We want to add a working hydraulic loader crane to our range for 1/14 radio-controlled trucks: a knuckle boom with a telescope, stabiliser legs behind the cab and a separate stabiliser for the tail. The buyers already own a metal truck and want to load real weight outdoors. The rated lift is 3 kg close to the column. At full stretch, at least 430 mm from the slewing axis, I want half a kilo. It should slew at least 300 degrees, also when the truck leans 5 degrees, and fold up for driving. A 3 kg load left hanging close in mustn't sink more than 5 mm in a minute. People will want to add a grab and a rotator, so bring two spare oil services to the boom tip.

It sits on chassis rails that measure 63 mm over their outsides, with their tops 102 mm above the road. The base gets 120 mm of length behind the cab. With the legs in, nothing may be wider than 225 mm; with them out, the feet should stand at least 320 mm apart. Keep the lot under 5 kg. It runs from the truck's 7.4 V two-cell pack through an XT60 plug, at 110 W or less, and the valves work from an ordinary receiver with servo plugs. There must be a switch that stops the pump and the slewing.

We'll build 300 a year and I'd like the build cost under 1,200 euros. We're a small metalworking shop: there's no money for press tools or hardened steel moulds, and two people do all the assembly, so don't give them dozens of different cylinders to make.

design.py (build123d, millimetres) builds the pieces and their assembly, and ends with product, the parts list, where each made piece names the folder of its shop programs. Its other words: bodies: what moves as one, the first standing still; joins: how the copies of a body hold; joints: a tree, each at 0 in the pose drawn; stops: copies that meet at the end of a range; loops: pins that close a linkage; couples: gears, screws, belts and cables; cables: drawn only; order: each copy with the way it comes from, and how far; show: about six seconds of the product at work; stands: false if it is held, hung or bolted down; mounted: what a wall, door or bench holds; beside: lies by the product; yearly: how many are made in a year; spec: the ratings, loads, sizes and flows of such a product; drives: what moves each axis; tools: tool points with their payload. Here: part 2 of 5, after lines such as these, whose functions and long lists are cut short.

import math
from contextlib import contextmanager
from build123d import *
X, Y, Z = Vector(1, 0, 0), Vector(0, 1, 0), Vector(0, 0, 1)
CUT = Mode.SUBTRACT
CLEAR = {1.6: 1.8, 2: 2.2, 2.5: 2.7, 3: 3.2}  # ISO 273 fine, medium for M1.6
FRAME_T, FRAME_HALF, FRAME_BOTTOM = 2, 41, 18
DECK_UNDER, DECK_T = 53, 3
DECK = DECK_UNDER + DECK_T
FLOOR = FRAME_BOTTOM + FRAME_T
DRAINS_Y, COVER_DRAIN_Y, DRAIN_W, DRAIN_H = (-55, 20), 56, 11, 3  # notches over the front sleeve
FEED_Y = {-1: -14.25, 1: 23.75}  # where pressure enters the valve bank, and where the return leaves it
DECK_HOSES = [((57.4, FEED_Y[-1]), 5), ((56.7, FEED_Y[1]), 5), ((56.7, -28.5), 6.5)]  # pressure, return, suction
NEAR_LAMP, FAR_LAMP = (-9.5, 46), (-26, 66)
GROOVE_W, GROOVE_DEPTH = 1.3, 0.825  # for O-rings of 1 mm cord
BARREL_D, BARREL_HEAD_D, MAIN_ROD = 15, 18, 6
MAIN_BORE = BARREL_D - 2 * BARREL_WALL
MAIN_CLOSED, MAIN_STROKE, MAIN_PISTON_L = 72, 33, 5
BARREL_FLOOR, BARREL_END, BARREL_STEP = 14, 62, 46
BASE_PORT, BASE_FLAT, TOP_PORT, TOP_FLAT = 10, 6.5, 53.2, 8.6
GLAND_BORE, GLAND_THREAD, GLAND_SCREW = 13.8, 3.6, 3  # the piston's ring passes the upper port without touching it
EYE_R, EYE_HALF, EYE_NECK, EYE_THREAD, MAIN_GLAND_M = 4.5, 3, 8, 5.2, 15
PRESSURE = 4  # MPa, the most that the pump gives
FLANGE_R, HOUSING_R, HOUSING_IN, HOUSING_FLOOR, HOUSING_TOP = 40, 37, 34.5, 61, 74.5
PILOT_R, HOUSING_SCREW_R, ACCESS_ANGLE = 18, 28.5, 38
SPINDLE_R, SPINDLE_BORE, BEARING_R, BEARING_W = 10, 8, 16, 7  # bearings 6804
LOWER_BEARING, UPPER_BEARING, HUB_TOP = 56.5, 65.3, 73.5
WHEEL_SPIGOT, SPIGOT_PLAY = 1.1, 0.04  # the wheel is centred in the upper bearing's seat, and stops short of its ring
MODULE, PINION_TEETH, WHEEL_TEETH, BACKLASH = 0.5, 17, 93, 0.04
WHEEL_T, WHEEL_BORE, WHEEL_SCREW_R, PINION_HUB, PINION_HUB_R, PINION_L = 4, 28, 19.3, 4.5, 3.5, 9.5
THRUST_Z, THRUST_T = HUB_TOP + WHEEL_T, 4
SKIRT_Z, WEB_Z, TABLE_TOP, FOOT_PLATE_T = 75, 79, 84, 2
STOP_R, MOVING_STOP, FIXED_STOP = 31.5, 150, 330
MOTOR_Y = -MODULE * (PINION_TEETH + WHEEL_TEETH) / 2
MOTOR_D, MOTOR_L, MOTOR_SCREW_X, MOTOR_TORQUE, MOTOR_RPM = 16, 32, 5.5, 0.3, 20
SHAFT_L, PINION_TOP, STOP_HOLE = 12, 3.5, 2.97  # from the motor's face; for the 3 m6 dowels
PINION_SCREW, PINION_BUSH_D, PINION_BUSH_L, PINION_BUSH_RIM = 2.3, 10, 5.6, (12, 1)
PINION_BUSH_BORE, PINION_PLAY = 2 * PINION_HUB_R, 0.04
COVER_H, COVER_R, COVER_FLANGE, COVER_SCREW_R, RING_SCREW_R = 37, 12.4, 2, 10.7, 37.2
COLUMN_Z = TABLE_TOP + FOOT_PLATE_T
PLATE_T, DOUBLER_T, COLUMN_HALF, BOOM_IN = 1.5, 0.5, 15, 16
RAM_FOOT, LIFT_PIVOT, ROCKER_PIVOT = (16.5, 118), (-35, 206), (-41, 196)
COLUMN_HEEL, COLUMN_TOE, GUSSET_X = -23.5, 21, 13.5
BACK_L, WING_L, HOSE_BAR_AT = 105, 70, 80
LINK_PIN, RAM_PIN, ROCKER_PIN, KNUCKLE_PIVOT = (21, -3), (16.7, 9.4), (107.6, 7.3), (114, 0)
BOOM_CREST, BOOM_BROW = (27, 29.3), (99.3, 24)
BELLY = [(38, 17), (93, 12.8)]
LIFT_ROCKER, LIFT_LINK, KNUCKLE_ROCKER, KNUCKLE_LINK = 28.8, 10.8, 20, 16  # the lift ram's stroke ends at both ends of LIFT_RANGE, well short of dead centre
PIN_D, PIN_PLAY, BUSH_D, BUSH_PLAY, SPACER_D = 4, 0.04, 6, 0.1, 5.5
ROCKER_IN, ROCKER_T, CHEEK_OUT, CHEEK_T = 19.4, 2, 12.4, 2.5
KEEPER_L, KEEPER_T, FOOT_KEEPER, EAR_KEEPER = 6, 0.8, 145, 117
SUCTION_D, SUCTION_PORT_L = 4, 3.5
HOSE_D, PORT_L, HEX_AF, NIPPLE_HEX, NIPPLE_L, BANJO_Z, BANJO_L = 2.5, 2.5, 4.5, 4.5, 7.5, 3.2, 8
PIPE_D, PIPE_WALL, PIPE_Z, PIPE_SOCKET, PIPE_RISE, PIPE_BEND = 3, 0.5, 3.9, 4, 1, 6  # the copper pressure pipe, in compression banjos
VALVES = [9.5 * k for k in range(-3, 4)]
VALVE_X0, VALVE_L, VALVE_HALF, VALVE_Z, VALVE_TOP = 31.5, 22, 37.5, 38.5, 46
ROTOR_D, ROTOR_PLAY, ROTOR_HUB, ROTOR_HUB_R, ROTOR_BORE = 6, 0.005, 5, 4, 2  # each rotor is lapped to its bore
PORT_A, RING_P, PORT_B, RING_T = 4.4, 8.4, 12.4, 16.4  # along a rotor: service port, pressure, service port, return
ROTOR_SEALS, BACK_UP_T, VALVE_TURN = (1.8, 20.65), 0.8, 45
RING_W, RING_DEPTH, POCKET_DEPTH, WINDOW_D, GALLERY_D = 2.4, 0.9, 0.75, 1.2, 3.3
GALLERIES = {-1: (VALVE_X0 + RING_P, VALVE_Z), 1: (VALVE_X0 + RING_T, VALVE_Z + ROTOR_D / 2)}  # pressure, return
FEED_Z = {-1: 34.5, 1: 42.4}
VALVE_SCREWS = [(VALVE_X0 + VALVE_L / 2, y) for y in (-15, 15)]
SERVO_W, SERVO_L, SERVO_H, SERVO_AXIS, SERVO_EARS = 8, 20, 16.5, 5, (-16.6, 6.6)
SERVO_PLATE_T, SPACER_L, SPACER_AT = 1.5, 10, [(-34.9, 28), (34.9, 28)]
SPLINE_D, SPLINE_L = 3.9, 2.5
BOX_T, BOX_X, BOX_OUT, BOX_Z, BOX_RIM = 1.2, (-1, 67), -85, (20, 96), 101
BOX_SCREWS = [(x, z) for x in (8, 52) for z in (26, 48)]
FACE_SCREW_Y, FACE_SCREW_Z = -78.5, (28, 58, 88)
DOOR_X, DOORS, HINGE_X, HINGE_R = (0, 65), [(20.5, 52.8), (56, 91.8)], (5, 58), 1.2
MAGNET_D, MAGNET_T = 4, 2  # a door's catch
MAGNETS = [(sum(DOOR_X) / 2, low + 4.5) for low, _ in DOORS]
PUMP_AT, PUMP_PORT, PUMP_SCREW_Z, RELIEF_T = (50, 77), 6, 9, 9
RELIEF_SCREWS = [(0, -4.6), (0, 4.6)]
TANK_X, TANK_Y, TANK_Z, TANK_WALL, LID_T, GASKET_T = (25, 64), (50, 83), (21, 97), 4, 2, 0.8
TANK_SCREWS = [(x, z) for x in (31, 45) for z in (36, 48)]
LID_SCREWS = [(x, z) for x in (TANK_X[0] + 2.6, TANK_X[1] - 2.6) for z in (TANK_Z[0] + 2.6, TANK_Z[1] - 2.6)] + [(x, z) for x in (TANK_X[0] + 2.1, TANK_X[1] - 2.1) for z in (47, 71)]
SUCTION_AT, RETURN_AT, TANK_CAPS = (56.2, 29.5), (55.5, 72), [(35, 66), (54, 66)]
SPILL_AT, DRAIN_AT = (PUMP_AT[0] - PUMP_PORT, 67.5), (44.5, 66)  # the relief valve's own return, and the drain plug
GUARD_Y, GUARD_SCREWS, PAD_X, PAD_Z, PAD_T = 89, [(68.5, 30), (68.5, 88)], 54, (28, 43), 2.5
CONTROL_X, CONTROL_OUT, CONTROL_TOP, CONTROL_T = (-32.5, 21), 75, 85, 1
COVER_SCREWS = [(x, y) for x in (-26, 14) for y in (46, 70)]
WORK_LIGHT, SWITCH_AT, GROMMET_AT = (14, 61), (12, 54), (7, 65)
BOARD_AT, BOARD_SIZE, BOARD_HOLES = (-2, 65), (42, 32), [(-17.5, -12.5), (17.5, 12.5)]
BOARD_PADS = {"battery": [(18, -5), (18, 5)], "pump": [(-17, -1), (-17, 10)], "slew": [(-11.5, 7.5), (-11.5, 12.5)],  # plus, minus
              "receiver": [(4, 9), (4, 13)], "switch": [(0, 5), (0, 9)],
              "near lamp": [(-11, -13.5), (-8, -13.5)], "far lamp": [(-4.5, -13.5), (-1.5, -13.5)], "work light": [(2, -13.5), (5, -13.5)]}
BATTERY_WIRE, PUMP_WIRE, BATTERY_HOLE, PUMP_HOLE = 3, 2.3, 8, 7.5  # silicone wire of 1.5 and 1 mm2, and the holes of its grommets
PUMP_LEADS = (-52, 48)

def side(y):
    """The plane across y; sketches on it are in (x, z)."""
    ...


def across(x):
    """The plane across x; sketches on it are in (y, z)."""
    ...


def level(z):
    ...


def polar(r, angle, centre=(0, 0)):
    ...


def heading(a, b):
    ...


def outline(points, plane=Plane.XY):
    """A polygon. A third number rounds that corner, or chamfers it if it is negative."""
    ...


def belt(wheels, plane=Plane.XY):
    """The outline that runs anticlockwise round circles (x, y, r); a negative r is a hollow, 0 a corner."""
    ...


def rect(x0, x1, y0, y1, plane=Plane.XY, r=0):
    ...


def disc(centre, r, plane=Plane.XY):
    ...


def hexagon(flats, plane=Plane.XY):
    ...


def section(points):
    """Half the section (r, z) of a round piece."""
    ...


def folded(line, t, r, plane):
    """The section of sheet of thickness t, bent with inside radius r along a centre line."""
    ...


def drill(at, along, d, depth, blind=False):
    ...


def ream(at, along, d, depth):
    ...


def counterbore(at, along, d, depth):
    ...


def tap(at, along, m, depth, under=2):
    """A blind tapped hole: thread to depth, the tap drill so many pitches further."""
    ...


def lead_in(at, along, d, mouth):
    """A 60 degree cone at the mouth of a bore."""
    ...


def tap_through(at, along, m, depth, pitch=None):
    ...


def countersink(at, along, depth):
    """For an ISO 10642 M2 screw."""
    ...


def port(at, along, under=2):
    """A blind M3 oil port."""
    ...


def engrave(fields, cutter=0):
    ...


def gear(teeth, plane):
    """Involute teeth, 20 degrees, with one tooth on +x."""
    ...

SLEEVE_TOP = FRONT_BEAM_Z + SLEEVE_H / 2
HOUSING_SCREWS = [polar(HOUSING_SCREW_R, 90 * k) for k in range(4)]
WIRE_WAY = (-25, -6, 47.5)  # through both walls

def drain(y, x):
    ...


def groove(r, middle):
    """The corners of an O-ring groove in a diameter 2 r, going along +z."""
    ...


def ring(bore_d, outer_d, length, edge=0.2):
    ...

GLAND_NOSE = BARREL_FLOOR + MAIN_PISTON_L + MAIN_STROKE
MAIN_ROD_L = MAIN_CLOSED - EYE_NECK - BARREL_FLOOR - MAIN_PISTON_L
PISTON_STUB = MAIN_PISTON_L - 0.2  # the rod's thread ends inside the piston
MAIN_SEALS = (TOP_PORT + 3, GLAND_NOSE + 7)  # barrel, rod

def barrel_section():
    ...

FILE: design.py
def make_main_barrel():
    big = BARREL_HEAD_D / 2
    with BuildPart() as barrel:
        revolve(barrel_section(), Axis.Z)
        for hand in (1, -1):
            extrude(rect(-big, big, -EYE_R, 5, side(hand * EYE_HALF)), big, dir=hand * Y, mode=CUT)
        extrude(rect(-big, big, -EYE_R, 5, side(-big)) - belt([(0, 0, EYE_R), (6.2, 5, 0), (-6.2, 5, 0)], side(-big)), 2 * big, dir=Y, mode=CUT)
        ream((0, -EYE_HALF, 0), Y, PIN_D, 2 * EYE_HALF)
        extrude(rect(TOP_FLAT, big, 50, TOP_PORT + 3, side(-big)), 2 * big, dir=Y, mode=CUT)
        tap_through((TOP_FLAT, 0, TOP_PORT), -X, 3, TOP_FLAT - 5)
        extrude(rect(-big, big, 5, BASE_PORT + 3, side(-BASE_FLAT)), big, dir=-Y, mode=CUT)
        port((0, -BASE_FLAT, BASE_PORT), Y)
        drill((0, -BASE_FLAT, BASE_PORT), Y, 1.5, BASE_FLAT, blind=True)
        drill((0, 0, BARREL_FLOOR), -Z, 4, BARREL_FLOOR - BASE_PORT, blind=True)
    return barrel.part


def make_main_gland():
    r, thread, hole, top = GLAND_BORE / 2, MAIN_GLAND_M / 2, MAIN_ROD / 2 + 0.025, BARREL_END + 1.5
    seal = MAIN_ROD / 2 + GROOVE_DEPTH
    with BuildPart() as gland:
        revolve(section([(hole, GLAND_NOSE), (5, GLAND_NOSE), (5, TOP_PORT + 1.8), (r - 0.03, TOP_PORT + 1.8, -0.2), *groove(r, MAIN_SEALS[0]), (r - 0.03, BARREL_END - GLAND_SCREW), (thread, BARREL_END - GLAND_SCREW, -0.3),
                         (thread, BARREL_END - 0.9), (thread - 0.35, BARREL_END - 0.9), (thread - 0.35, BARREL_END), (BARREL_HEAD_D / 2, BARREL_END), (BARREL_HEAD_D / 2, top, -0.4), (hole, top),
                         (hole, MAIN_SEALS[1] + GROOVE_W / 2), (seal, MAIN_SEALS[1] + GROOVE_W / 2), (seal, MAIN_SEALS[1] - GROOVE_W / 2), (hole, MAIN_SEALS[1] - GROOVE_W / 2)]), Axis.Z)
        for y in (-5.3, 5.3):  # for a pin spanner
            drill((0, y, top), -Z, 1.6, 1.5, blind=True)
    return gland.part


def make_main_piston():
    r = MAIN_BORE / 2
    with BuildPart() as piston:
        revolve(section([(2, -MAIN_PISTON_L), (r - 0.03, -MAIN_PISTON_L, -0.4), *groove(r, -MAIN_PISTON_L / 2), (r - 0.03, 0, -1), (2, 0)]), Axis.Z)  # the wide chamfer clears the upper banjo's stud
    return piston.part


def main_stub(start, length):
    way = math.copysign(1, length)
    return [(1.5, start), (1.5, start + 1.2 * way), (2, start + 1.2 * way), (2, start + length, -0.4), (0, start + length)]


def make_main_rod():
    with BuildPart() as rod:
        revolve(section([*main_stub(0, -PISTON_STUB)[::-1], (MAIN_ROD / 2, 0, -0.3), (MAIN_ROD / 2, MAIN_ROD_L, -0.3), *main_stub(MAIN_ROD_L, EYE_THREAD)]), Axis.Z)
    return rod.part


def make_rod_eye():
    with BuildPart() as eye:
        extrude(belt([(0, 0, EYE_R), (-3.3, -EYE_NECK, 0), (3.3, -EYE_NECK, 0)], side(-EYE_HALF)), 2 * EYE_HALF, dir=Y)
        tap((0, 0, -EYE_NECK), Z, 4, EYE_THREAD + 1.1)
        ream((0, -EYE_HALF, 0), Y, PIN_D, 2 * EYE_HALF)
    return eye.part


# ---------------------------------------------------------------- oil fittings

def port_thread():
    return [(1.5, -PORT_L, -0.3), (1.5, -0.9), (1.15, -0.9), (1.15, 0)]


def make_nipple():
    """Seats on z = 0; the hose goes over its barb."""
    with BuildPart() as nipple:
        revolve(section([(0, -PORT_L), *port_thread(), (1.15, NIPPLE_HEX), (0.9, NIPPLE_HEX), (0.9, NIPPLE_L - 1.2), (1.05, NIPPLE_L - 1.2), (0.85, NIPPLE_L), (0, NIPPLE_L)]), Axis.Z)
        extrude(hexagon(HEX_AF), NIPPLE_HEX, dir=Z)
        drill((0, 0, -PORT_L), Z, 1, PORT_L + NIPPLE_L)
    return nipple.part


def make_hose_sleeve():
    """Slid over the hose, it squeezes the wall by a quarter against the barb."""
    return ring(2.7, 3.8, NIPPLE_L - NIPPLE_HEX)


def make_suction_nipple():
    with BuildPart() as nipple:
        revolve(section([(0, -SUCTION_PORT_L), (2, -SUCTION_PORT_L), (2, 0), (1.4, 3), (1.4, NIPPLE_L - 1.5), (1.6, NIPPLE_L - 1.5), (1.3, NIPPLE_L), (0, NIPPLE_L)]), Axis.Z)
        extrude(hexagon(5.5), 3, dir=Z)
        drill((0, 0, -SUCTION_PORT_L), Z, 2.1, SUCTION_PORT_L + NIPPLE_L)
    return nipple.part


def make_port_plug():
    with BuildPart() as plug:
        revolve(section([(0, -PORT_L), *port_thread(), (2, 0), (2, 3.5, -0.3), (0, 3.5)]), Axis.Z)
        extrude(hexagon(HEX_AF), 2.5, dir=Z)
    return plug.part


TWIN_SPREAD = 24


def banjo(tails, m=3, stud=PORT_L, hose=HOSE_D):
    r, top = m / 2 + 1, BANJO_Z + hose / 2 + 0.65
    with BuildPart() as fitting:
        revolve(section([(0, -stud), (m / 2, -stud), (m / 2, 0), (r, 0), (r, top), (0, top)]), Axis.Z)
        extrude(hexagon(HEX_AF, level(top)), 1.5, dir=Z)
        ways = [Vector(polar(1, angle)) for angle in tails]
        for way in ways:
            extrude(disc((0, 0), hose / 2 + 0.35, Plane(origin=1.6 * way + BANJO_Z * Z, z_dir=way)), BANJO_L - 1.6, dir=way)
        for way in ways:
            drill(BANJO_Z * Z, way, m - 1.8, BANJO_L)
        drill((0, 0, -stud), Z, m - 1.6, stud + BANJO_Z + m / 3)
    return fitting.part


def make_pipe_banjo():
    """Its nut closes an olive on the pipe."""
    top = PIPE_Z + PIPE_D / 2 + 0.4
    with BuildPart() as fitting:
        revolve(section([(0, -PORT_L), (1.5, -PORT_L), (1.5, 0), (2.5, 0), (2.5, top), (0, top)]), Axis.Z)
        extrude(hexagon(HEX_AF, level(top)), 1.5, dir=Z)
        extrude(disc((0, PIPE_Z), 1.8, across(1)), BANJO_L - 1, dir=X)
        extrude(hexagon(HEX_AF, across(BANJO_L).shift_origin((BANJO_L, 0, PIPE_Z))), 3.5, dir=-X)
        drill((BANJO_L, 0, PIPE_Z), -X, PIPE_D, PIPE_SOCKET)
        drill((0, 0, PIPE_Z), X, 1.6, BANJO_L)
        drill((0, 0, -PORT_L), Z, 1.4, PORT_L + PIPE_Z + 1)
    return fitting.part


PIPE_ENDS = [Vector(*DECK_HOSES[0][0], FEED_Z[-1] + BANJO_L - PIPE_SOCKET),  # at the valve bank, at the pump
             Vector(PUMP_AT[0] - PUMP_PORT, 0.3 - FRAME_HALF + RELIEF_T + PIPE_Z, PUMP_AT[1] + BANJO_L - PIPE_SOCKET)]
PIPE_SPAN = Vector(*tuple(PIPE_ENDS[1] - PIPE_ENDS[0])[:2])
PIPE_TOP = PIPE_ENDS[1].Z + PIPE_SOCKET + PIPE_RISE + PIPE_BEND


def make_pressure_pipe():
    """A hairpin that drops into both banjos from above."""
    start, end = PIPE_ENDS
    a, b = (Vector(p.X, p.Y, PIPE_TOP) for p in PIPE_ENDS)
    with BuildPart() as pipe:
        with BuildLine() as path:
            FilletPolyline(start, a, b, end, radius=PIPE_BEND)
        sweep(disc((start.X, start.Y), PIPE_D / 2, level(start.Z)) - disc((start.X, start.Y), PIPE_D / 2 - PIPE_WALL, level(start.Z)), path.line)
    return pipe.part


def make_suction_banjo():
    return banjo([0], 4, SUCTION_PORT_L, SUCTION_D)


def make_banjo():
    return banjo([0])


def make_twin_banjo():
    return banjo([-TWIN_SPREAD, TWIN_SPREAD])


# ---------------------------------------------------------------- valve bank

SERVO_PLATE_X = VALVE_X0 - SPACER_L


def make_valve_block():
    """The pressure gallery runs through the middle of all bores, so that it presses on each rotor from both sides."""
    rear, (pressure_x, _) = VALVE_X0 + VALVE_L, GALLERIES[-1]
    with BuildPart() as block:
        extrude(rect(VALVE_X0, rear, -VALVE_HALF, VALVE_HALF, level(FLOOR)), VALVE_TOP - FLOOR, dir=Z)
        for y in VALVES:
            ream((VALVE_X0, y, VALVE_Z), X, ROTOR_D, VALVE_L)
            for x, along in ((VALVE_X0, X), (rear, -X)):
                lead_in((x, y, VALVE_Z), along, ROTOR_D, ROTOR_D + 0.5)
            for dx in (PORT_A, PORT_B):
                port((VALVE_X0 + dx, y, VALVE_TOP), -Z, 1.5)
                drill((VALVE_X0 + dx, y, VALVE_TOP), -Z, WINDOW_D, VALVE_TOP - VALVE_Z - 2, blind=True)
        for hand, (x, z) in GALLERIES.items():
            for end in (1, -1):
                drill((x, end * VALVE_HALF, z), -end * Y, GALLERY_D, VALVE_HALF)
                tap((x, end * VALVE_HALF, z), -end * Y, 4, 5.1)
            port((rear, FEED_Y[hand], FEED_Z[hand]), -X)
            drill((rear, FEED_Y[hand], FEED_Z[hand]), -X, 1.5, rear - x + 0.5, blind=True)
        tap((pressure_x, FEED_Y[-1], VALVE_TOP), -Z, 3, 3.8)  # plugged: it joins the feed to the gallery
        drill((pressure_x, FEED_Y[-1], VALVE_TOP), -Z, 1.5, VALVE_TOP - FEED_Z[-1] + 0.5, blind=True)
        for at in VALVE_SCREWS:
            tap((*at, FLOOR), Z, 3, 5)
        for y, z in SPACER_AT:
            tap((VALVE_X0, y, z), X, 2, 5.5)
    return block.part


ROTOR_POCKETS = [(PORT_A, Y), (PORT_A, -Y), (PORT_B, X), (PORT_B, -X)]


def make_valve_rotor():
    """Closed centre, with the service ports between +x and -y. Turned either way, it shows one of them a pressure pocket
    and the other a hole into its bore, which leads to the return. The pockets lie in opposed pairs and balance."""
    r, end = ROTOR_D / 2, VALVE_L + 0.1
    land, seal, step = r - ROTOR_PLAY / 2, r - GROOVE_DEPTH, ROTOR_SEALS[1] - GROOVE_W / 2
    grooves = [point for z, w, floor in ((ROTOR_SEALS[0], GROOVE_W, seal), (RING_P, RING_W, r - RING_DEPTH), (RING_T, RING_W, r - RING_DEPTH))
               for point in ((land, z - w / 2), (floor, z - w / 2), (floor, z + w / 2), (land, z + w / 2))]
    with BuildPart() as rotor:
        revolve(section([(0, -ROTOR_HUB), (ROTOR_HUB_R, -ROTOR_HUB, -0.3), (ROTOR_HUB_R, 0), (land, 0), *grooves, (land, step, -0.2), (seal, step), (seal, end, -0.2), (0, end)]), Axis.Z)
        for z, out in ROTOR_POCKETS:
            floor = Plane(origin=(r - POCKET_DEPTH) * out, x_dir=Z, z_dir=out)
            extrude(rect(min(z, RING_P) - WINDOW_D / 2, max(z, RING_P) + WINDOW_D / 2, -WINDOW_D / 2, WINDOW_D / 2, floor, 0.55), 1, dir=out, mode=CUT)
        tap((0, 0, end), -Z, 3, 4.7)
        drill((0, 0, end), -Z, ROTOR_BORE, end - PORT_A + 0.7, blind=True)
        for z, out, d in ((PORT_A, X, WINDOW_D), (PORT_B, -Y, WINDOW_D), (RING_T, X, 1.5)):
            drill(r * out + z * Z, -out, d, r - 0.3)
        counterbore((0, 0, -ROTOR_HUB), Z, SPLINE_D, SPLINE_L + 1)
        tap_through((*polar(ROTOR_HUB_R, -VALVE_TURN), 1.5 - ROTOR_HUB), (*polar(-1, -VALVE_TURN), 0), 2, 2.5)
    return rotor.part


def make_servo_plate():
    low, high = VALVE_Z + SERVO_EARS[0] - 1.7, VALVE_Z + SERVO_EARS[1] + 1.9
    with BuildPart() as plate:
        extrude(rect(-VALVE_HALF, VALVE_HALF, low, high, across(SERVO_PLATE_X), 1), SERVO_PLATE_T, dir=-X)
        for y in VALVES:
            extrude(rect(y - 3.4, y + 3.4, VALVE_Z - 11, VALVE_Z + 3.4, across(SERVO_PLATE_X), 1), SERVO_PLATE_T, dir=-X, mode=CUT)
            for z in SERVO_EARS:
                tap_through((SERVO_PLATE_X, y, VALVE_Z + z), -X, 1.6, SERVO_PLATE_T)
        for y, z in SPACER_AT:
            drill((SERVO_PLATE_X, y, z), -X, CLEAR[2], SERVO_PLATE_T)
    return plate.part


SERVO_NOSE = SPACER_L + SERVO_PLATE_T - ROTOR_HUB - 0.3  # from the ears to the end of the gear tower


def make_servo_case():
    """The face with the ears lies on z = 0; the output points to +z, the long end to -x."""
    with BuildPart() as case:
        extrude(rect(SERVO_AXIS - SERVO_L, SERVO_AXIS, -SERVO_W / 2, SERVO_W / 2, r=0.5), SERVO_H - SERVO_NOSE, dir=-Z)
        extrude(rect(SERVO_EARS[0] - 1.6, SERVO_EARS[1] + 1.6, -SERVO_W / 2, SERVO_W / 2, r=1), 1, dir=-Z)
        extrude(rect(-10.8, 3.2, -3.2, 3.2, r=1.5), SERVO_NOSE, dir=Z)
        for x in SERVO_EARS:
            drill((x, 0, 0), -Z, CLEAR[1.6], 1)
        drill((0, 0, SERVO_NOSE), -Z, SPLINE_D + 0.1, 3)
    return case.part


def make_servo_output():
    with BuildPart() as output:
        extrude(disc((0, 0), SPLINE_D / 2 - 0.01, level(SERVO_NOSE - 3)), 3.3 + SPLINE_L, dir=Z)
    return output.part


# ---------------------------------------------------------------- pump box

BOX_IN = -FRAME_HALF - BOX_T
DOOR_TREAD = [((DOOR_X[0] + 2, DOOR_X[1] - 2, low + 2, high - 3), side(BOX_OUT - BOX_T)) for low, high in DOORS]
LID_TREAD = [((BOX_X[0] + 4, BOX_X[1] - 4, BOX_OUT + 4, BOX_IN - 3), level(BOX_T))]


def make_pump_box():
    x0, x1, back = BOX_X[0] + BOX_T / 2, BOX_X[1] - BOX_T / 2, BOX_IN + BOX_T / 2
    with BuildPart() as box:
        extrude(folded([(x0, BOX_OUT), (x0, back), (x1, back), (x1, BOX_OUT)], BOX_T, 1, level(BOX_Z[0])), BOX_Z[1] - BOX_Z[0], dir=Z)
        for x, z in BOX_SCREWS:
            drill((x, BOX_IN, z), Y, CLEAR[2], BOX_T)
        x, z = PUMP_AT
        extrude(rect(x - 9.5, x + 9.5, z - 6.8, z + 6.8, side(BOX_IN), 2), BOX_T, dir=Y, mode=CUT)
        for dz in (-PUMP_SCREW_Z, PUMP_SCREW_Z):
            drill((x, BOX_IN, z + dz), Y, CLEAR[2], BOX_T)
        drill((BOX_X[0], *PUMP_LEADS), X, PUMP_HOLE, BOX_T)
        for z in FACE_SCREW_Z:
            for x, inward in zip(BOX_X, (X, -X)):
                drill((x, FACE_SCREW_Y, z), inward, CLEAR[1.6], BOX_T)
    return box.part


def make_pump_box_lid():
    """One above and one below."""
    with BuildPart() as lid:
        x0, x1 = BOX_X[0] + BOX_T, BOX_X[1] - BOX_T
        extrude(outline([(x0, BOX_OUT + BOX_T + 0.1), (x1, BOX_OUT + BOX_T + 0.1), (x1, BOX_IN, 1.1), (x0, BOX_IN, 1.1)]), BOX_T, dir=Z)
        engrave(LID_TREAD)
    return lid.part


def make_pump_box_face():
    x0, x1, y = BOX_X[0] + 1.5 * BOX_T + 0.05, BOX_X[1] - 1.5 * BOX_T - 0.05, BOX_OUT + BOX_T / 2
    with BuildPart() as face:
        extrude(folded([(x0, FACE_SCREW_Y + 3), (x0, y), (x1, y), (x1, FACE_SCREW_Y + 3)], BOX_T, 1, level(BOX_Z[0])), BOX_RIM - BOX_Z[0], dir=Z)
        for z0, z1 in ((BOX_Z[0], BOX_Z[0] + BOX_T + 0.2), (BOX_Z[1] - BOX_T - 0.2, BOX_RIM)):
            for xa, xb in ((BOX_X[0], x0 + 1.7), (x1 - 1.7, BOX_X[1])):
                extrude(rect(xa, xb, z0, z1, side(BOX_OUT)), 12, dir=Y, mode=CUT)
        for (low, high), (x, z) in zip(DOORS, MAGNETS):
            extrude(rect(x0 + 6, x1 - 6, low + 3.5, high - 3, side(BOX_OUT), 2) - disc((x, z), MAGNET_D, side(BOX_OUT)), BOX_T, dir=Y, mode=CUT)
            drill((x, BOX_OUT, z), Y, MAGNET_D + 0.1, BOX_T)
        for z in FACE_SCREW_Z:
            for x, inward in ((x0 - BOX_T / 2, X), (x1 + BOX_T / 2, -X)):
                drill((x, FACE_SCREW_Y, z), inward, CLEAR[1.6], BOX_T)
    return face.part


def door(k):
    with BuildPart() as plate:
        extrude(rect(*DOOR_X, *DOORS[k], side(BOX_OUT), 0.8), BOX_T, dir=-Y)
        engrave(DOOR_TREAD[k:k + 1])
    return plate.part


def make_lower_door():
    return door(0)


def make_upper_door():
    return door(1)


def make_door_handle():
    """Pulls a door off its magnet."""
    with BuildPart() as handle:
        extrude(rect(-4, 4, -4.5, 4.5, side(0), 2) - rect(-2, 2, -2.5, 2.5, side(0), 1), BOX_T, dir=-Y)
    return handle.part


HINGE_OFF = HINGE_R + 0.1


def make_hinge_fork():
    """The axis is x; its leaves are welded to the wall at +y."""
    with BuildPart() as fork:
        for hand in (1, -1):
            extrude(disc((0, 0), HINGE_R - 0.05, across(3.05 * hand)), 2, dir=hand * X)
            extrude(rect(0.1, HINGE_OFF, 0, 1.9, across(3.05 * hand)), 2, dir=hand * X)
        extrude(disc((0, 0), 0.6, across(0)), 4, both=True)
    return fork.part


def make_hinge_barrel():
    with BuildPart() as barrel:
        extrude(disc((0, 0), HINGE_R, across(-3)), 6, dir=X)
        extrude(rect(0.1, HINGE_R, -HINGE_R, 0, across(-3)), 6, dir=X)
        drill((-3, 0, 0), X, 1.26, 6)
    return barrel.part


def make_pump():
    """Gear pump with the motor's stator. Its mounting face lies on z = 0, the ports on the boss above it."""
    with BuildPart() as pump:
        extrude(rect(-12, 12, -12, 12, r=3), 15, dir=-Z)
        extrude(rect(-9.2, 9.2, -6.5, 6.5, r=2), BOX_T + 0.3, dir=Z)
        revolve(section([(0, -15), (12.8, -15), (12.8, -19), (4, -19), (4, -21), (11, -21), (11, -33), (0, -33)]), Axis.Z)
        for x in (-PUMP_PORT, PUMP_PORT):
            drill((x, 0, BOX_T + 0.3), -Z, 2, 9)
        for y in (-PUMP_SCREW_Z, PUMP_SCREW_Z):
            drill((0, y, 0), -Z, 2, 6)
        for at in RELIEF_SCREWS:
            drill((*at, BOX_T + 0.3), -Z, 2, 6)
        drill((0, 0, -33), Z, 3.05, 12)
    return pump.part


def make_pump_bell():
    with BuildPart() as bell:
        revolve(section([(0, -21), (1.5, -21), (1.5, -35), (11.4, -35), (11.4, -19.6), (13.9, -19.6), (13.9, -35), (10, -38), (0, -38)]), Axis.Z)
    return bell.part


RELIEF_Z, RELIEF_SEAT, RELIEF_END, SPILL_Y = 3.6, -2.6, -18.5, SPILL_AT[1] - PUMP_AT[1]


def make_relief_block():
    """Sits on the pump's ports. A ball beside the pressure port opens at 4 MPa and spills to the tank by a hose of its own."""
    end = (PUMP_PORT, RELIEF_END, RELIEF_Z)
    with BuildPart() as block:
        extrude(outline([(-10, -6.8), (2.4, -6.8, 1.6), (2.4, RELIEF_END), (10, RELIEF_END), (10, 6.8), (-10, 6.8)], level(0)), RELIEF_T, dir=Z)
        for x in (-PUMP_PORT, PUMP_PORT):
            counterbore((x, 0, 0), Z, 4.2, 0.75)
            drill((x, 0, 0), Z, 2, RELIEF_T)
        tap((-PUMP_PORT, 0, RELIEF_T), -Z, 4, SUCTION_PORT_L + 1.1)
        for y in (0, SPILL_Y):
            port((PUMP_PORT, y, RELIEF_T), -Z)
        tap(end, Y, 4, 5.6)
        drill(end, Y, 3.3, RELIEF_SEAT - RELIEF_END - 0.3, blind=True)
        drill(end, Y, 1.5, -RELIEF_END, blind=True)
        for at in RELIEF_SCREWS:
            drill((*at, 0), Z, CLEAR[2], RELIEF_T)
    return block.part


RELIEF_BALL = RELIEF_SEAT - 1.0  # a 2.5 ball on a 1.5 seat
SPRING_WIRE, SPRING_D, SPRING_COILS, SPRING_FITTED = 0.45, 2.8, 11, RELIEF_BALL - 0.85 - RELIEF_END - 4
SPRING_RATE = 81500 * SPRING_WIRE**4 / (8 * (SPRING_D - SPRING_WIRE) ** 3 * SPRING_COILS)  # N/mm
SPRING_FREE = SPRING_FITTED + PRESSURE * math.pi * 1.5**2 / 4 / SPRING_RATE


def make_relief_spring():
    return ring(SPRING_D - 2 * SPRING_WIRE, SPRING_D, SPRING_FITTED, 0)


# ---------------------------------------------------------------- tank

TANK_ROOM = (TANK_X[0] + TANK_WALL, TANK_X[1] - TANK_WALL, TANK_Z[0] + TANK_WALL, TANK_Z[1] - TANK_WALL)
TANK_FLOOR = TANK_Y[0] + 6.5
LID_Y = TANK_Y[1] + GASKET_T
GUARD_TREAD = [((67, GUARD_Y - 4, TANK_Z[0] + 2, TANK_Z[1] - 3), across(TANK_X[1] + BOX_T))]


def make_tank():
    with BuildPart() as tank:
        extrude(rect(*TANK_X, *TANK_Z, side(TANK_Y[0]), 1.5), TANK_Y[1] - TANK_Y[0], dir=Y)
        extrude(rect(27.5, 48.5, 32.5, 51.5, side(FRAME_HALF), 2), TANK_Y[0] - FRAME_HALF, dir=Y)
        extrude(rect(*TANK_ROOM, side(TANK_FLOOR), 4.5), TANK_Y[1] - TANK_FLOOR, dir=Y, mode=CUT)
        for x, z in TANK_SCREWS:
            tap((x, FRAME_HALF, z), Y, 2.5, 4.5)
        for x, z in LID_SCREWS:
            tap((x, TANK_Y[1], z), -Y, 1.6, 4.5)
        for (x, z), m in ((SUCTION_AT, 4), (RETURN_AT, 3), (SPILL_AT, 3)):
            tap_through((x, TANK_Y[0], z), Y, m, TANK_FLOOR - TANK_Y[0])
        for at in TANK_CAPS:
            tap_through((*at, TANK_Z[1]), -Z, 6, TANK_WALL + 1, 0.75)
        tap_through((*DRAIN_AT, TANK_Z[0]), Z, 3, TANK_WALL)
        for y, z in GUARD_SCREWS:
            tap((TANK_X[1], y, z), -X, 1.6, 2.4)
    return tank.part


def tank_cover(t, window):
    with BuildPart() as cover:
        extrude(rect(*TANK_X, *TANK_Z, side(0), 1.5), t, dir=Y)
        if window:
            extrude(rect(*TANK_ROOM, side(0), 4.5), t, dir=Y, mode=CUT)
        for x, z in LID_SCREWS:
            drill((x, 0, z), Y, CLEAR[1.6], t)
    return cover.part


def make_tank_lid():
    return tank_cover(LID_T, False)


def make_tank_gasket():
    return tank_cover(GASKET_T + 0.2, True)


def tank_cap(vent):
    with BuildPart() as cap:
        revolve(section([(0, -3.8), (3, -3.8, -0.5), (3, -1.3), (2.4, -1.3), (2.4, 0), (3.6, 0), (3.6, 2), (4.5, 2), (4.5, 5, -0.5), (0, 5)]), Axis.Z)
        if vent:
            drill((0, 0, -3.8), Z, vent, 8.8)
    return cap.part


def make_filler_cap():
    return tank_cap(0)


def make_breather_cap():
    return tank_cap(1.2)


def make_strainer():
    with BuildPart() as strainer:
        revolve(section([(1.2, -PORT_L), (2, -PORT_L), (2, 0), (3.2, 0), (3.2, 2), (2.8, 18), (0, 18), (0, 17), (1.2, 17)]), Axis.Z)
    return strainer.part


def make_guard():
    x, y = TANK_X[1] + BOX_T / 2, GUARD_Y - BOX_T / 2
    with BuildPart() as guard:
        extrude(folded([(x, 65), (x, y), (TANK_X[0] - 1, y)], BOX_T, 1, level(TANK_Z[0])), TANK_Z[1] - TANK_Z[0] - 1, dir=Z)
        extrude(outline([(0, 51), (40, 51, 2), (40, TANK_Z[1]), (0, TANK_Z[1])], side(GUARD_Y)), BOX_T, dir=-Y, mode=CUT)
        for at in GUARD_SCREWS:
            drill((TANK_X[1], *at), X, CLEAR[1.6], BOX_T)
        for z in PAD_Z:
            drill((PAD_X, GUARD_Y, z), -Y, CLEAR[1.6], BOX_T)
        engrave(GUARD_TREAD)
    return guard.part


def make_ground_pad():
    """Goes under a foot on soft ground; carried on the guard."""
    with BuildPart() as pad:
        extrude(rect(-29, 7, -6, 6, side(0), 2), PAD_T, dir=Y)
        drill((0, 0, 0), Y, CLEAR[1.6], PAD_T)
    return pad.part


# ---------------------------------------------------------------- control box

CONTROL_TREAD = [((-22, 10, 44, 72), level(CONTROL_TOP + CONTROL_T))]


def make_control_tray():
    t = CONTROL_T
    y0, y1, z0, z1 = FRAME_HALF + t / 2, CONTROL_OUT - t / 2, SLEEVE_TOP + t / 2, CONTROL_TOP - t / 2
    with BuildPart() as tray:
        extrude(folded([(y0 + 8, z1), (y0, z1), (y0, z0), (y1, z0), (y1, z1), (y1 - 8, z1)], t, 1, across(CONTROL_X[0])), CONTROL_X[1] - CONTROL_X[0], dir=X)
        extrude(rect(*WIRE_WAY, DECK_UNDER, side(FRAME_HALF), 1.5), t, dir=Y, mode=CUT)
        for at in COVER_SCREWS:
            drill((*at, CONTROL_TOP), -Z, CLEAR[1.6], t)
        drill((*SWITCH_AT, SLEEVE_TOP), Z, 6.2, t)
        drill((*GROMMET_AT, SLEEVE_TOP), Z, BATTERY_HOLE, t)
        drill((FAR_LAMP[0], CONTROL_OUT, FAR_LAMP[1]), -Y, 4.1, t)
        for dx, dz in BOARD_HOLES:
            drill((BOARD_AT[0] + dx, CONTROL_OUT, BOARD_AT[1] + dz), -Y, CLEAR[2], t)
    return tray.part


def make_control_cover():
    t = CONTROL_T
    x0, x1, top = CONTROL_X[0] - 1.5 * t, CONTROL_X[1] + 1.5 * t, CONTROL_TOP + t / 2
    with BuildPart() as cover:
        extrude(folded([(x0, SLEEVE_TOP + 0.3), (x0, top), (x1, top), (x1, SLEEVE_TOP + 0.3)], t, 0.8, side(FRAME_HALF + 0.2)), CONTROL_OUT - FRAME_HALF - 0.2, dir=Y)
        for at in COVER_SCREWS:
            drill((*at, CONTROL_TOP), Z, CLEAR[1.6], t)
        drill((*WORK_LIGHT, CONTROL_TOP), Z, 4.1, t)
        for k in range(5):  # vents
            extrude(rect(43.5, 52, 56 + 3.5 * k, 57.4 + 3.5 * k, across(x0 - t), 0.6), 2 * t, dir=X, mode=CUT)
        extrude(drain(COVER_DRAIN_Y, x0 - t), 2 * t, dir=X, mode=CUT)
        engrave(CONTROL_TREAD)
    return cover.part


def make_power_board():
    with BuildPart() as board:
        Box(*BOARD_SIZE, 1.6, align=(Align.CENTER, Align.CENTER, Align.MIN))
        for at in BOARD_HOLES:
            drill((*at, 0), Z, CLEAR[2], 1.6)
        for at in BOARD_PADS["battery"] + BOARD_PADS["pump"]:
            drill((*at, 0), Z, 2.15, 1.6)
    return board.part


def module(length, width, height):
    with BuildPart() as body:
        extrude(rect(-length / 2, length / 2, -width / 2, width / 2, r=1), height, dir=Z)
    return body.part


def make_pump_controller():
    return module(38, 20, 7)


def make_slew_controller():
    return module(22, 14, 5)


def make_receiver_regulator():
    return module(16, 11, 3)


def make_main_switch():
    with BuildPart() as switch:
        extrude(rect(-6.5, 6.5, -4, 4, level(-CONTROL_T)), 10, dir=-Z)
        revolve(section([(0, -CONTROL_T), (3, -CONTROL_T), (3, 5), (1.3, 5), (1.6, 14, 1), (0, 14)]), Axis.Z)
        for x in (-4.5, 4.5):
            extrude(rect(x - 1, x + 1, -0.4, 0.4, level(-CONTROL_T - 10)), 4, dir=-Z)
    return switch.part


def make_grommet(hole_d, bore_d, wall):
    r, inner, rim = hole_d / 2, bore_d / 2, hole_d / 2 + 0.8
    with BuildPart() as grommet:
        revolve(section([(inner, -1), (rim, -1), (rim, 0), (r, 0), (r, wall), (rim, wall), (rim, wall + 1), (inner, wall + 1)]), Axis.Z)
    return grommet.part


def make_lead_bush():
    """Takes the slew motor's leads through the column's side and the motor's cover."""
    with BuildPart() as bush:
        revolve(section([(1.1, -1), (2.4, -1), (2.4, 0), (1.5, 0), (1.5, 5.8), (1.1, 5.8)]), Axis.Z)
    return bush.part


def make_marker_lamp():
    with BuildPart() as lamp:
        extrude(rect(-3.4, 3.4, -5.5, 5.5, r=3), 1.5, dir=Z)
        revolve(section([(0, -3), (2, -3), (2, 1.5), (3, 1.5), (3, 4, 2.2), (0, 4)]), Axis.Z)
    return lamp.part


def make_work_light():
    with BuildPart() as light:
        revolve(section([(0, -4), (2, -4), (2, 0), (3.5, 0), (3.5, 2), (1.2, 3), (1.2, 11), (0, 11)]), Axis.Z)
        extrude(rect(-4.2, 4.2, 10.5, 17.5, side(-2), 1.2), 4, dir=Y)
        extrude(rect(-3, 3, 11.7, 16.3, side(2), 0.6), 0.6, dir=-Y, mode=CUT)
    return light.part


def make_servo_plug():
    """Three sockets at 2.54 pitch; the lead enters at -x."""
    with BuildPart() as plug:
        extrude(rect(0, 14.5, -3.9, 3.9), 2.6, dir=Z)
        for y in (-2.54, 0, 2.54):
            drill((14.5, y, 1.3), -X, 1, 6)
            extrude(rect(6, 10, y - 0.7, y + 0.7, level(2.6)), 0.5, dir=-Z, mode=CUT)
    return plug.part


def make_battery_plug():
    """XT60."""
    with BuildPart() as plug:
        extrude(outline([(-7.8, 0), (7.8, 0, -2.5), (7.8, 8, -2.5), (-7.8, 8)], across(0)), 16, dir=X)
        for y in (-3.6, 3.6):
            drill((16, y, 4), -X, 4.4, 7)
    return plug.part


def make_receiver_plug():
    """JST RCY."""
    with BuildPart() as plug:
        extrude(rect(0, 9, -3.2, 3.2), 3.6, dir=Z)
        extrude(rect(9, 15, -2.5, 2.5, level(0.5)), 2.6, dir=Z)
    return plug.part


def make_lead_fuse():
    """In the plus lead beside the battery plug; the minus lead passes through its sleeve."""
    return module(24, 11, 8)


# ---------------------------------------------------------------- slew drive

WHEEL_SCREWS = [polar(WHEEL_SCREW_R, 45 + 90 * k) for k in range(4)]
COVER_HOLES = [polar(COVER_SCREW_R, 45 + 90 * k, (0, MOTOR_Y)) for k in range(4)]
RING_SCREWS = [polar(RING_SCREW_R, 22.5 * (k + 0.5)) for k in range(16) if k not in (11, 12)]
NUT_Z = LOWER_BEARING - 3.5


def make_slew_housing():
    hub = MODULE * (WHEEL_TEETH / 2 - 1.5)
    with BuildPart() as housing:
        revolve(section([(BEARING_R, DECK - 2, -0.4), (PILOT_R, DECK - 2, -0.4), (PILOT_R, DECK), (HOUSING_R, DECK, -0.3), (HOUSING_R, HOUSING_TOP, -0.3), (HOUSING_IN, HOUSING_TOP), (HOUSING_IN, HOUSING_FLOOR), (hub, HOUSING_FLOOR),
                         (hub, HUB_TOP), (BEARING_R, HUB_TOP, -0.4), (BEARING_R, UPPER_BEARING), (14.6, UPPER_BEARING), (14.6, LOWER_BEARING + BEARING_W), (BEARING_R, LOWER_BEARING + BEARING_W)]), Axis.Z)
        for at in HOUSING_SCREWS:
            drill((*at, HOUSING_FLOOR), -Z, CLEAR[3], HOUSING_FLOOR - DECK)
        for at in WHEEL_SCREWS:
            tap((*at, HUB_TOP), -Z, 2, 4.7)
        ream((*polar(STOP_R, FIXED_STOP), HOUSING_FLOOR), -Z, STOP_HOLE, HOUSING_FLOOR - DECK)
    return housing.part


def make_slew_wheel():
    with BuildPart() as wheel:
        extrude(gear(WHEEL_TEETH, level(HUB_TOP)), WHEEL_T, dir=Z)
        extrude(disc((0, 0), BEARING_R - SPIGOT_PLAY / 2, level(HUB_TOP)), WHEEL_SPIGOT, dir=-Z)
        drill((0, 0, HUB_TOP - WHEEL_SPIGOT), Z, WHEEL_BORE, WHEEL_SPIGOT + WHEEL_T)
        for at in WHEEL_SCREWS:
            countersink((*at, THRUST_Z), -Z, WHEEL_T)
    return wheel.part

def make_slew_pinion():
    with BuildPart() as pinion:
        extrude(disc((0, 0), PINION_HUB_R - PINION_PLAY / 2), PINION_HUB, dir=Z)
        extrude(gear(PINION_TEETH, level(PINION_HUB)), PINION_L - PINION_HUB, dir=Z)
        ream((0, 0, 0), Z, 3, PINION_L)
        tap_through((PINION_HUB_R, 0, PINION_SCREW), -X, 2, 2.4)
    return pinion.part


def make_pinion_bush():
    """Carries the pinion's hub in the turntable, so that the motor's shaft gives torque only. It hangs from z = 0."""
    r, bore, (rim_d, rim_t) = PINION_BUSH_D / 2 - 0.015, PINION_BUSH_BORE / 2, PINION_BUSH_RIM
    with BuildPart() as bush:
        revolve(section([(bore, -PINION_BUSH_L), (r, -PINION_BUSH_L, -0.3), (r, -rim_t), (rim_d / 2, -rim_t), (rim_d / 2, 0, -0.2), (bore, 0)]), Axis.Z)
        drill((r, 0, FOOT_PLATE_T - PINION_TOP - PINION_SCREW), -X, CLEAR[2], 2)  # for the pinion's set screw
    return bush.part


def make_turntable():
    thrust, shoulder, end = THRUST_Z + THRUST_T, UPPER_BEARING + BEARING_W, NUT_Z - 0.5
    with BuildPart() as table:
        revolve(section([(SPINDLE_BORE, end, -0.6), (SPINDLE_R, end, -0.5), (SPINDLE_R, shoulder), (11.7, shoulder), (11.7, HUB_TOP + 1), (12.4, HUB_TOP + 1, -0.3), (12.4, thrust), (21.5, thrust), (21.5, WEB_Z), (HOUSING_IN, WEB_Z),
                         (HOUSING_IN, SKIRT_Z), (FLANGE_R, SKIRT_Z, -0.3), (FLANGE_R, TABLE_TOP), (9.6, TABLE_TOP), (9.6, TABLE_TOP - 1.2), (SPINDLE_BORE, TABLE_TOP - 1.2, -0.5)]), Axis.Z)
        for at in RING_SCREWS:
            tap((*at, TABLE_TOP), -Z, 1.6, 4.6)
        for at in COVER_HOLES:
            tap((*at, TABLE_TOP), -Z, 1.6, 3.1)
        for k in range(4):  # for the housing's screws
            drill((*polar(HOUSING_SCREW_R, ACCESS_ANGLE + 90 * k), TABLE_TOP), -Z, 6, TABLE_TOP - WEB_Z)
        counterbore((0, MOTOR_Y, TABLE_TOP), -Z, PINION_BUSH_RIM[0] + 0.2, PINION_BUSH_RIM[1])
        ream((0, MOTOR_Y, TABLE_TOP), -Z, PINION_BUSH_D, TABLE_TOP - WEB_Z)
        ream((*polar(STOP_R, MOVING_STOP), TABLE_TOP), -Z, STOP_HOLE, TABLE_TOP - WEB_Z)
    return table.part


def make_bearing_spacer():
    return ring(2 * SPINDLE_R + 0.1, 23.4, UPPER_BEARING - LOWER_BEARING - BEARING_W)


def make_spindle_nut():
    with BuildPart() as nut:
        revolve(section([(SPINDLE_R, 0), (13.5, 0, -0.3), (13.5, 3), (11.7, 3), (11.7, 3.5), (SPINDLE_R, 3.5)]), Axis.Z)
        for y in (-11.9, 11.9):  # for a pin spanner
            drill((0, y, 0), Z, 1.6, 2, blind=True)
    return nut.part


def make_bearing_inner():
    return ring(2 * SPINDLE_R, 23.8, BEARING_W, 0)


def make_bearing_outer():
    return ring(23.9, 2 * BEARING_R, BEARING_W, 0.3)


def make_thrust_washer():
    return ring(25, 42, 1, 0)


def make_thrust_rollers():
    return ring(25, 42, THRUST_T - 1, 0)


def make_slew_motor():
    with BuildPart() as motor:
        revolve(section([(1.55, -1.5), (2.98, -1.5), (2.98, 0), (MOTOR_D / 2, 0), (MOTOR_D / 2, 17), (7.7, 17), (7.7, MOTOR_L, -0.5), (0, MOTOR_L), (0, 4), (1.55, 4)]), Axis.Z)
        for x in (-MOTOR_SCREW_X, MOTOR_SCREW_X):
            drill((x, 0, 0), Z, 2, 4)
    return motor.part


def make_slew_motor_shaft():
    low = -SHAFT_L
    with BuildPart() as shaft:
        extrude(disc((0, 0), 1.49, level(low)), 4 - low, dir=Z)
        extrude(rect(1, 2, -2, 2, level(low)), 10, dir=Z, mode=CUT)
    return shaft.part


def make_motor_cover():
    r = 9.1
    rings = [point for z in (5.5, 7.5, 24.5, 26.5) for point in ((r, z), (r - 0.3, z), (r - 0.3, z + 0.8), (r, z + 0.8))]
    with BuildPart() as cover:
        revolve(section([(8.2, 0), (COVER_R, 0), (COVER_R, COVER_FLANGE), (r, COVER_FLANGE), *rings, (r, COVER_H, -0.5), (0, COVER_H), (0, COVER_H - 1), (8.2, COVER_H - 1)]), Axis.Z)
        for x, y in COVER_HOLES:
            drill((x, y - MOTOR_Y, 0), Z, CLEAR[1.6], COVER_FLANGE)
        drill((0, r, COVER_H - 3.5), -Y, 3, 2)  # motor leads
    return cover.part


# ---------------------------------------------------------------- column

BACK_LEAN = heading((COLUMN_HEEL, COLUMN_Z), ROCKER_PIVOT) + math.degrees(math.asin(4.5 / math.dist((COLUMN_HEEL, COLUMN_Z), ROCKER_PIVOT)))
WEB = [(-12.5, 132), (-23.5, 160)]


def motor_seat(half):
    return outline([(-half, -FLANGE_R - 1), (half, -FLANGE_R - 1), (half, MOTOR_Y + half, 8), (-half, MOTOR_Y + half, 8)], level(TABLE_TOP))


def make_foot_plate():
    with BuildPart() as plate:
        extrude(disc((0, 0), FLANGE_R, level(TABLE_TOP)), FOOT_PLATE_T, dir=Z)
        extrude(motor_seat(COVER_R + 0.1), FOOT_PLATE_T, dir=Z, mode=CUT)
        for at, d in (((0, 0), 2 * SPINDLE_BORE + 1), *((at, CLEAR[1.6]) for at in RING_SCREWS)):
            drill((*at, TABLE_TOP), Z, d, FOOT_PLATE_T)
    return plate.part


def make_motor_plate():
    """Lifts out with the motor and its pinion; the pinion's bush centres it and sets the mesh."""
    with BuildPart() as plate:
        extrude(motor_seat(COVER_R - 0.15) & disc((0, 0), FLANGE_R, level(TABLE_TOP)), FOOT_PLATE_T, dir=Z)
        ream((0, MOTOR_Y, TABLE_TOP), Z, 6, FOOT_PLATE_T)
        for x in (-MOTOR_SCREW_X, MOTOR_SCREW_X):
            countersink((x, MOTOR_Y, TABLE_TOP), Z, FOOT_PLATE_T)
        for at in COVER_HOLES:
            drill((*at, TABLE_TOP), Z, CLEAR[1.6], FOOT_PLATE_T)
    return plate.part


def column_side(cut, at, d):
    with BuildPart() as plate:
        extrude(belt([(COLUMN_HEEL, COLUMN_Z, 0), (COLUMN_TOE, COLUMN_Z, 0), (*RAM_FOOT, COLUMN_TOE - RAM_FOOT[0]), (12.5, 150.5, -22), (*LIFT_PIVOT, 5), (*ROCKER_PIVOT, 4.5)], side(0)), PLATE_T, dir=Y)
        for (x, z), size in ((RAM_FOOT, PIN_D), (LIFT_PIVOT, BUSH_D), (ROCKER_PIVOT, BUSH_D)):
            ream((x, 0, z), Y, size, PLATE_T)
        cut((at[0], 0, at[1]), Y, d, PLATE_T)
    return plate.part


def make_column_near_side():
    return column_side(drill, (0, COLUMN_Z + COVER_H - 3.5), 3)  # the motor's leads


def make_column_far_side():
    return column_side(tap_through, polar(KEEPER_L, FOOT_KEEPER, RAM_FOOT), 1.6)


def make_column_back():
    """x runs up the column from its foot; the plate flares into two wings."""
    half = [(0, 20), (WING_L, COLUMN_HALF + 1.5), (WING_L, COLUMN_HALF), (BACK_L, COLUMN_HALF)]
    with BuildPart() as back:
        extrude(outline([(x, -y) for x, y in half] + half[::-1]), PLATE_T, dir=Z)
        extrude(rect(BACK_L - 8, BACK_L - 3, -10.5, 10.5, r=1), PLATE_T, dir=Z, mode=CUT)
        for y in (-10, 0, 10):
            drill((HOSE_BAR_AT, y, 0), Z, CLEAR[1.6], PLATE_T)
    return back.part


def make_hose_bar():
    """Keeps the hoses off the back of the column."""
    with BuildPart() as bar:
        extrude(rect(-2.5, 2.5, -12.8, 12.8, r=1), PLATE_T, dir=-Z)
        for y in (-10, 0, 10):
            tap_through((0, y, 0), -Z, 1.6, PLATE_T)
    return bar.part


def web_plate(ends, half, t):
    with BuildPart() as plate:
        extrude(rect(0, math.dist(*ends), -half, half), t, dir=Z)
    return plate.part


def make_column_web():
    return web_plate(WEB, COLUMN_HALF - PLATE_T, 1)


def make_gusset():
    with BuildPart() as gusset:
        extrude(outline([(0, 0), (13, 0), (13, 1), (1, 21), (0, 21)], across(-PLATE_T / 2)), PLATE_T, dir=X)
    return gusset.part


# ---------------------------------------------------------------- inner boom

BOOM_HEEL_R, BOOM_NOSE_R = 5.3, 4.8
BOOM_HOLES = [((0, 0), PIN_D), (LINK_PIN, PIN_D), (RAM_PIN, PIN_D), (KNUCKLE_PIVOT, PIN_D), (ROCKER_PIN, BUSH_D)]
HEEL_LEAN = heading((0, 0), BOOM_CREST) - math.degrees(math.asin(BOOM_HEEL_R / math.hypot(*BOOM_CREST)))


def boom_outline():
    return belt([(0, 0, BOOM_HEEL_R), (*LINK_PIN, 4.7), (41, -10.3, -14), (94, -4, -12), (*KNUCKLE_PIVOT, BOOM_NOSE_R), (*BOOM_BROW, 0), (*BOOM_CREST, 0)], side(0))


def boom_plate(t, zone=None):
    with BuildPart() as plate:
        extrude(boom_outline(), t, dir=Y)
        if zone:
            extrude(outline(zone, side(0)), t, dir=Y, mode=Mode.INTERSECT)
        for (x, z), d in BOOM_HOLES:
            drill((x, 0, z), Y, d + 0.3, t) if zone else ream((x, 0, z), Y, d, t)
    return plate.part


def make_boom_side():
    return boom_plate(PLATE_T)


def make_heel_doubler():
    return boom_plate(DOUBLER_T, [(-10, -15), (45, -15), (45, 6), (33, 16.5, 2.5), (45.5, 27.5), (45.5, 35), (-10, 35)])


def make_nose_doubler():
    return boom_plate(DOUBLER_T, [(76, -10), (125, -10), (125, 35), (76, 35), (76, 23), (92, 20, 2), (92, 14, 2), (76, 11)])


def make_boom_back():
    """Between the sides, flush with their upper edges; the hoses show through its arch."""
    ways = [heading(BOOM_CREST, BOOM_BROW), HEEL_LEAN + 180]
    crest = polar(0.5 / math.sin(math.radians((ways[0] - ways[1]) % 360 / 2)), ways[1] + (ways[0] - ways[1]) % 360 / 2, BOOM_CREST)
    heel = polar(29, ways[1], crest)
    slope = Plane(origin=(heel[0], 0, heel[1]), x_dir=(math.cos(math.radians(HEEL_LEAN)), 0, math.sin(math.radians(HEEL_LEAN))), z_dir=(-math.sin(math.radians(HEEL_LEAN)), 0, math.cos(math.radians(HEEL_LEAN))))
    with BuildPart() as back:
        extrude(folded([heel, crest, polar(math.dist(BOOM_CREST, BOOM_BROW) - 0.8, ways[0], crest)], 1, 1, side(-BOOM_IN)), 2 * BOOM_IN, dir=Y)
        extrude(outline([(-1, -13.5), (22, -13.5, 13), (22, 13.5, 13), (-1, 13.5)], slope), 1, both=True, mode=CUT)
    return back.part


def make_boom_belly():
    return web_plate(BELLY, BOOM_IN, 1)


# ---------------------------------------------------------------- linkages and pins

def rocker(length):
    with BuildPart() as link:
        extrude(belt([(0, 0, 4.3), (length / 2, -length - 2.6, -length), (length, 0, 4.3), (length / 2, length + 2.6, -length)], side(0)), ROCKER_T, dir=Y)
        for x, keeper in ((0, KEEPER_L), (length, length - KEEPER_L)):
            ream((x, 0, 0), Y, PIN_D, ROCKER_T)
            tap_through((keeper, 0, 0), Y, 1.6, ROCKER_T)
    return link.part


def make_lift_rocker():
    return rocker(LIFT_ROCKER)


def make_knuckle_rocker():
    return rocker(KNUCKLE_ROCKER)


def link_cheek(length):
    with BuildPart() as cheek:
        extrude(belt([(0, 0, 4.3), (length, 0, 4.3)], side(0)), CHEEK_T, dir=Y)
        for x in (0, length):
            ream((x, 0, 0), Y, BUSH_D, CHEEK_T)
    return cheek.part


def make_lift_cheek():
    return link_cheek(LIFT_LINK)


def make_knuckle_cheek():
    return link_cheek(KNUCKLE_LINK)


def make_keeper():
    with BuildPart() as keeper:
        extrude(belt([(0, 0, 3.2), (KEEPER_L, 0, 2)]), KEEPER_T, dir=Z)
        drill((0, 0, 0), Z, CLEAR[2.5], KEEPER_T)
        drill((KEEPER_L, 0, 0), Z, CLEAR[1.6], KEEPER_T)
    return keeper.part


def bush(half):
    """A brass tube that is soldered through two plates."""
    return ring(PIN_D, BUSH_D - BUSH_PLAY, 2 * half)


PIVOT_HALF, ROCKER_HALF, EAR_HALF = BOOM_IN - 0.2, ROCKER_IN - 0.1, CHEEK_OUT + 0.2
LINK_SLEEVE_L = ROCKER_HALF - EYE_HALF - 0.1


def make_pivot_bush():
    return bush(PIVOT_HALF)


def make_rocker_bush():
    return bush(ROCKER_HALF)


def make_ear_bush():
    return bush(EAR_HALF)


def make_link_sleeve():
    step = ROCKER_HALF - CHEEK_OUT
    with BuildPart() as tube:
        revolve(section([(PIN_D / 2, 0), (3.5, 0, -0.2), (3.5, step), ((BUSH_D - BUSH_PLAY) / 2, step), ((BUSH_D - BUSH_PLAY) / 2, LINK_SLEEVE_L, -0.2), (PIN_D / 2, LINK_SLEEVE_L)]), Axis.Z)
    return tube.part


def make_foot_spacer():
    return ring(PIN_D + 0.1, SPACER_D, COLUMN_HALF - PLATE_T - EYE_HALF - 0.2)


def make_boom_spacer():
    return ring(PIN_D + 0.1, SPACER_D, BOOM_IN - EYE_HALF - 0.2)
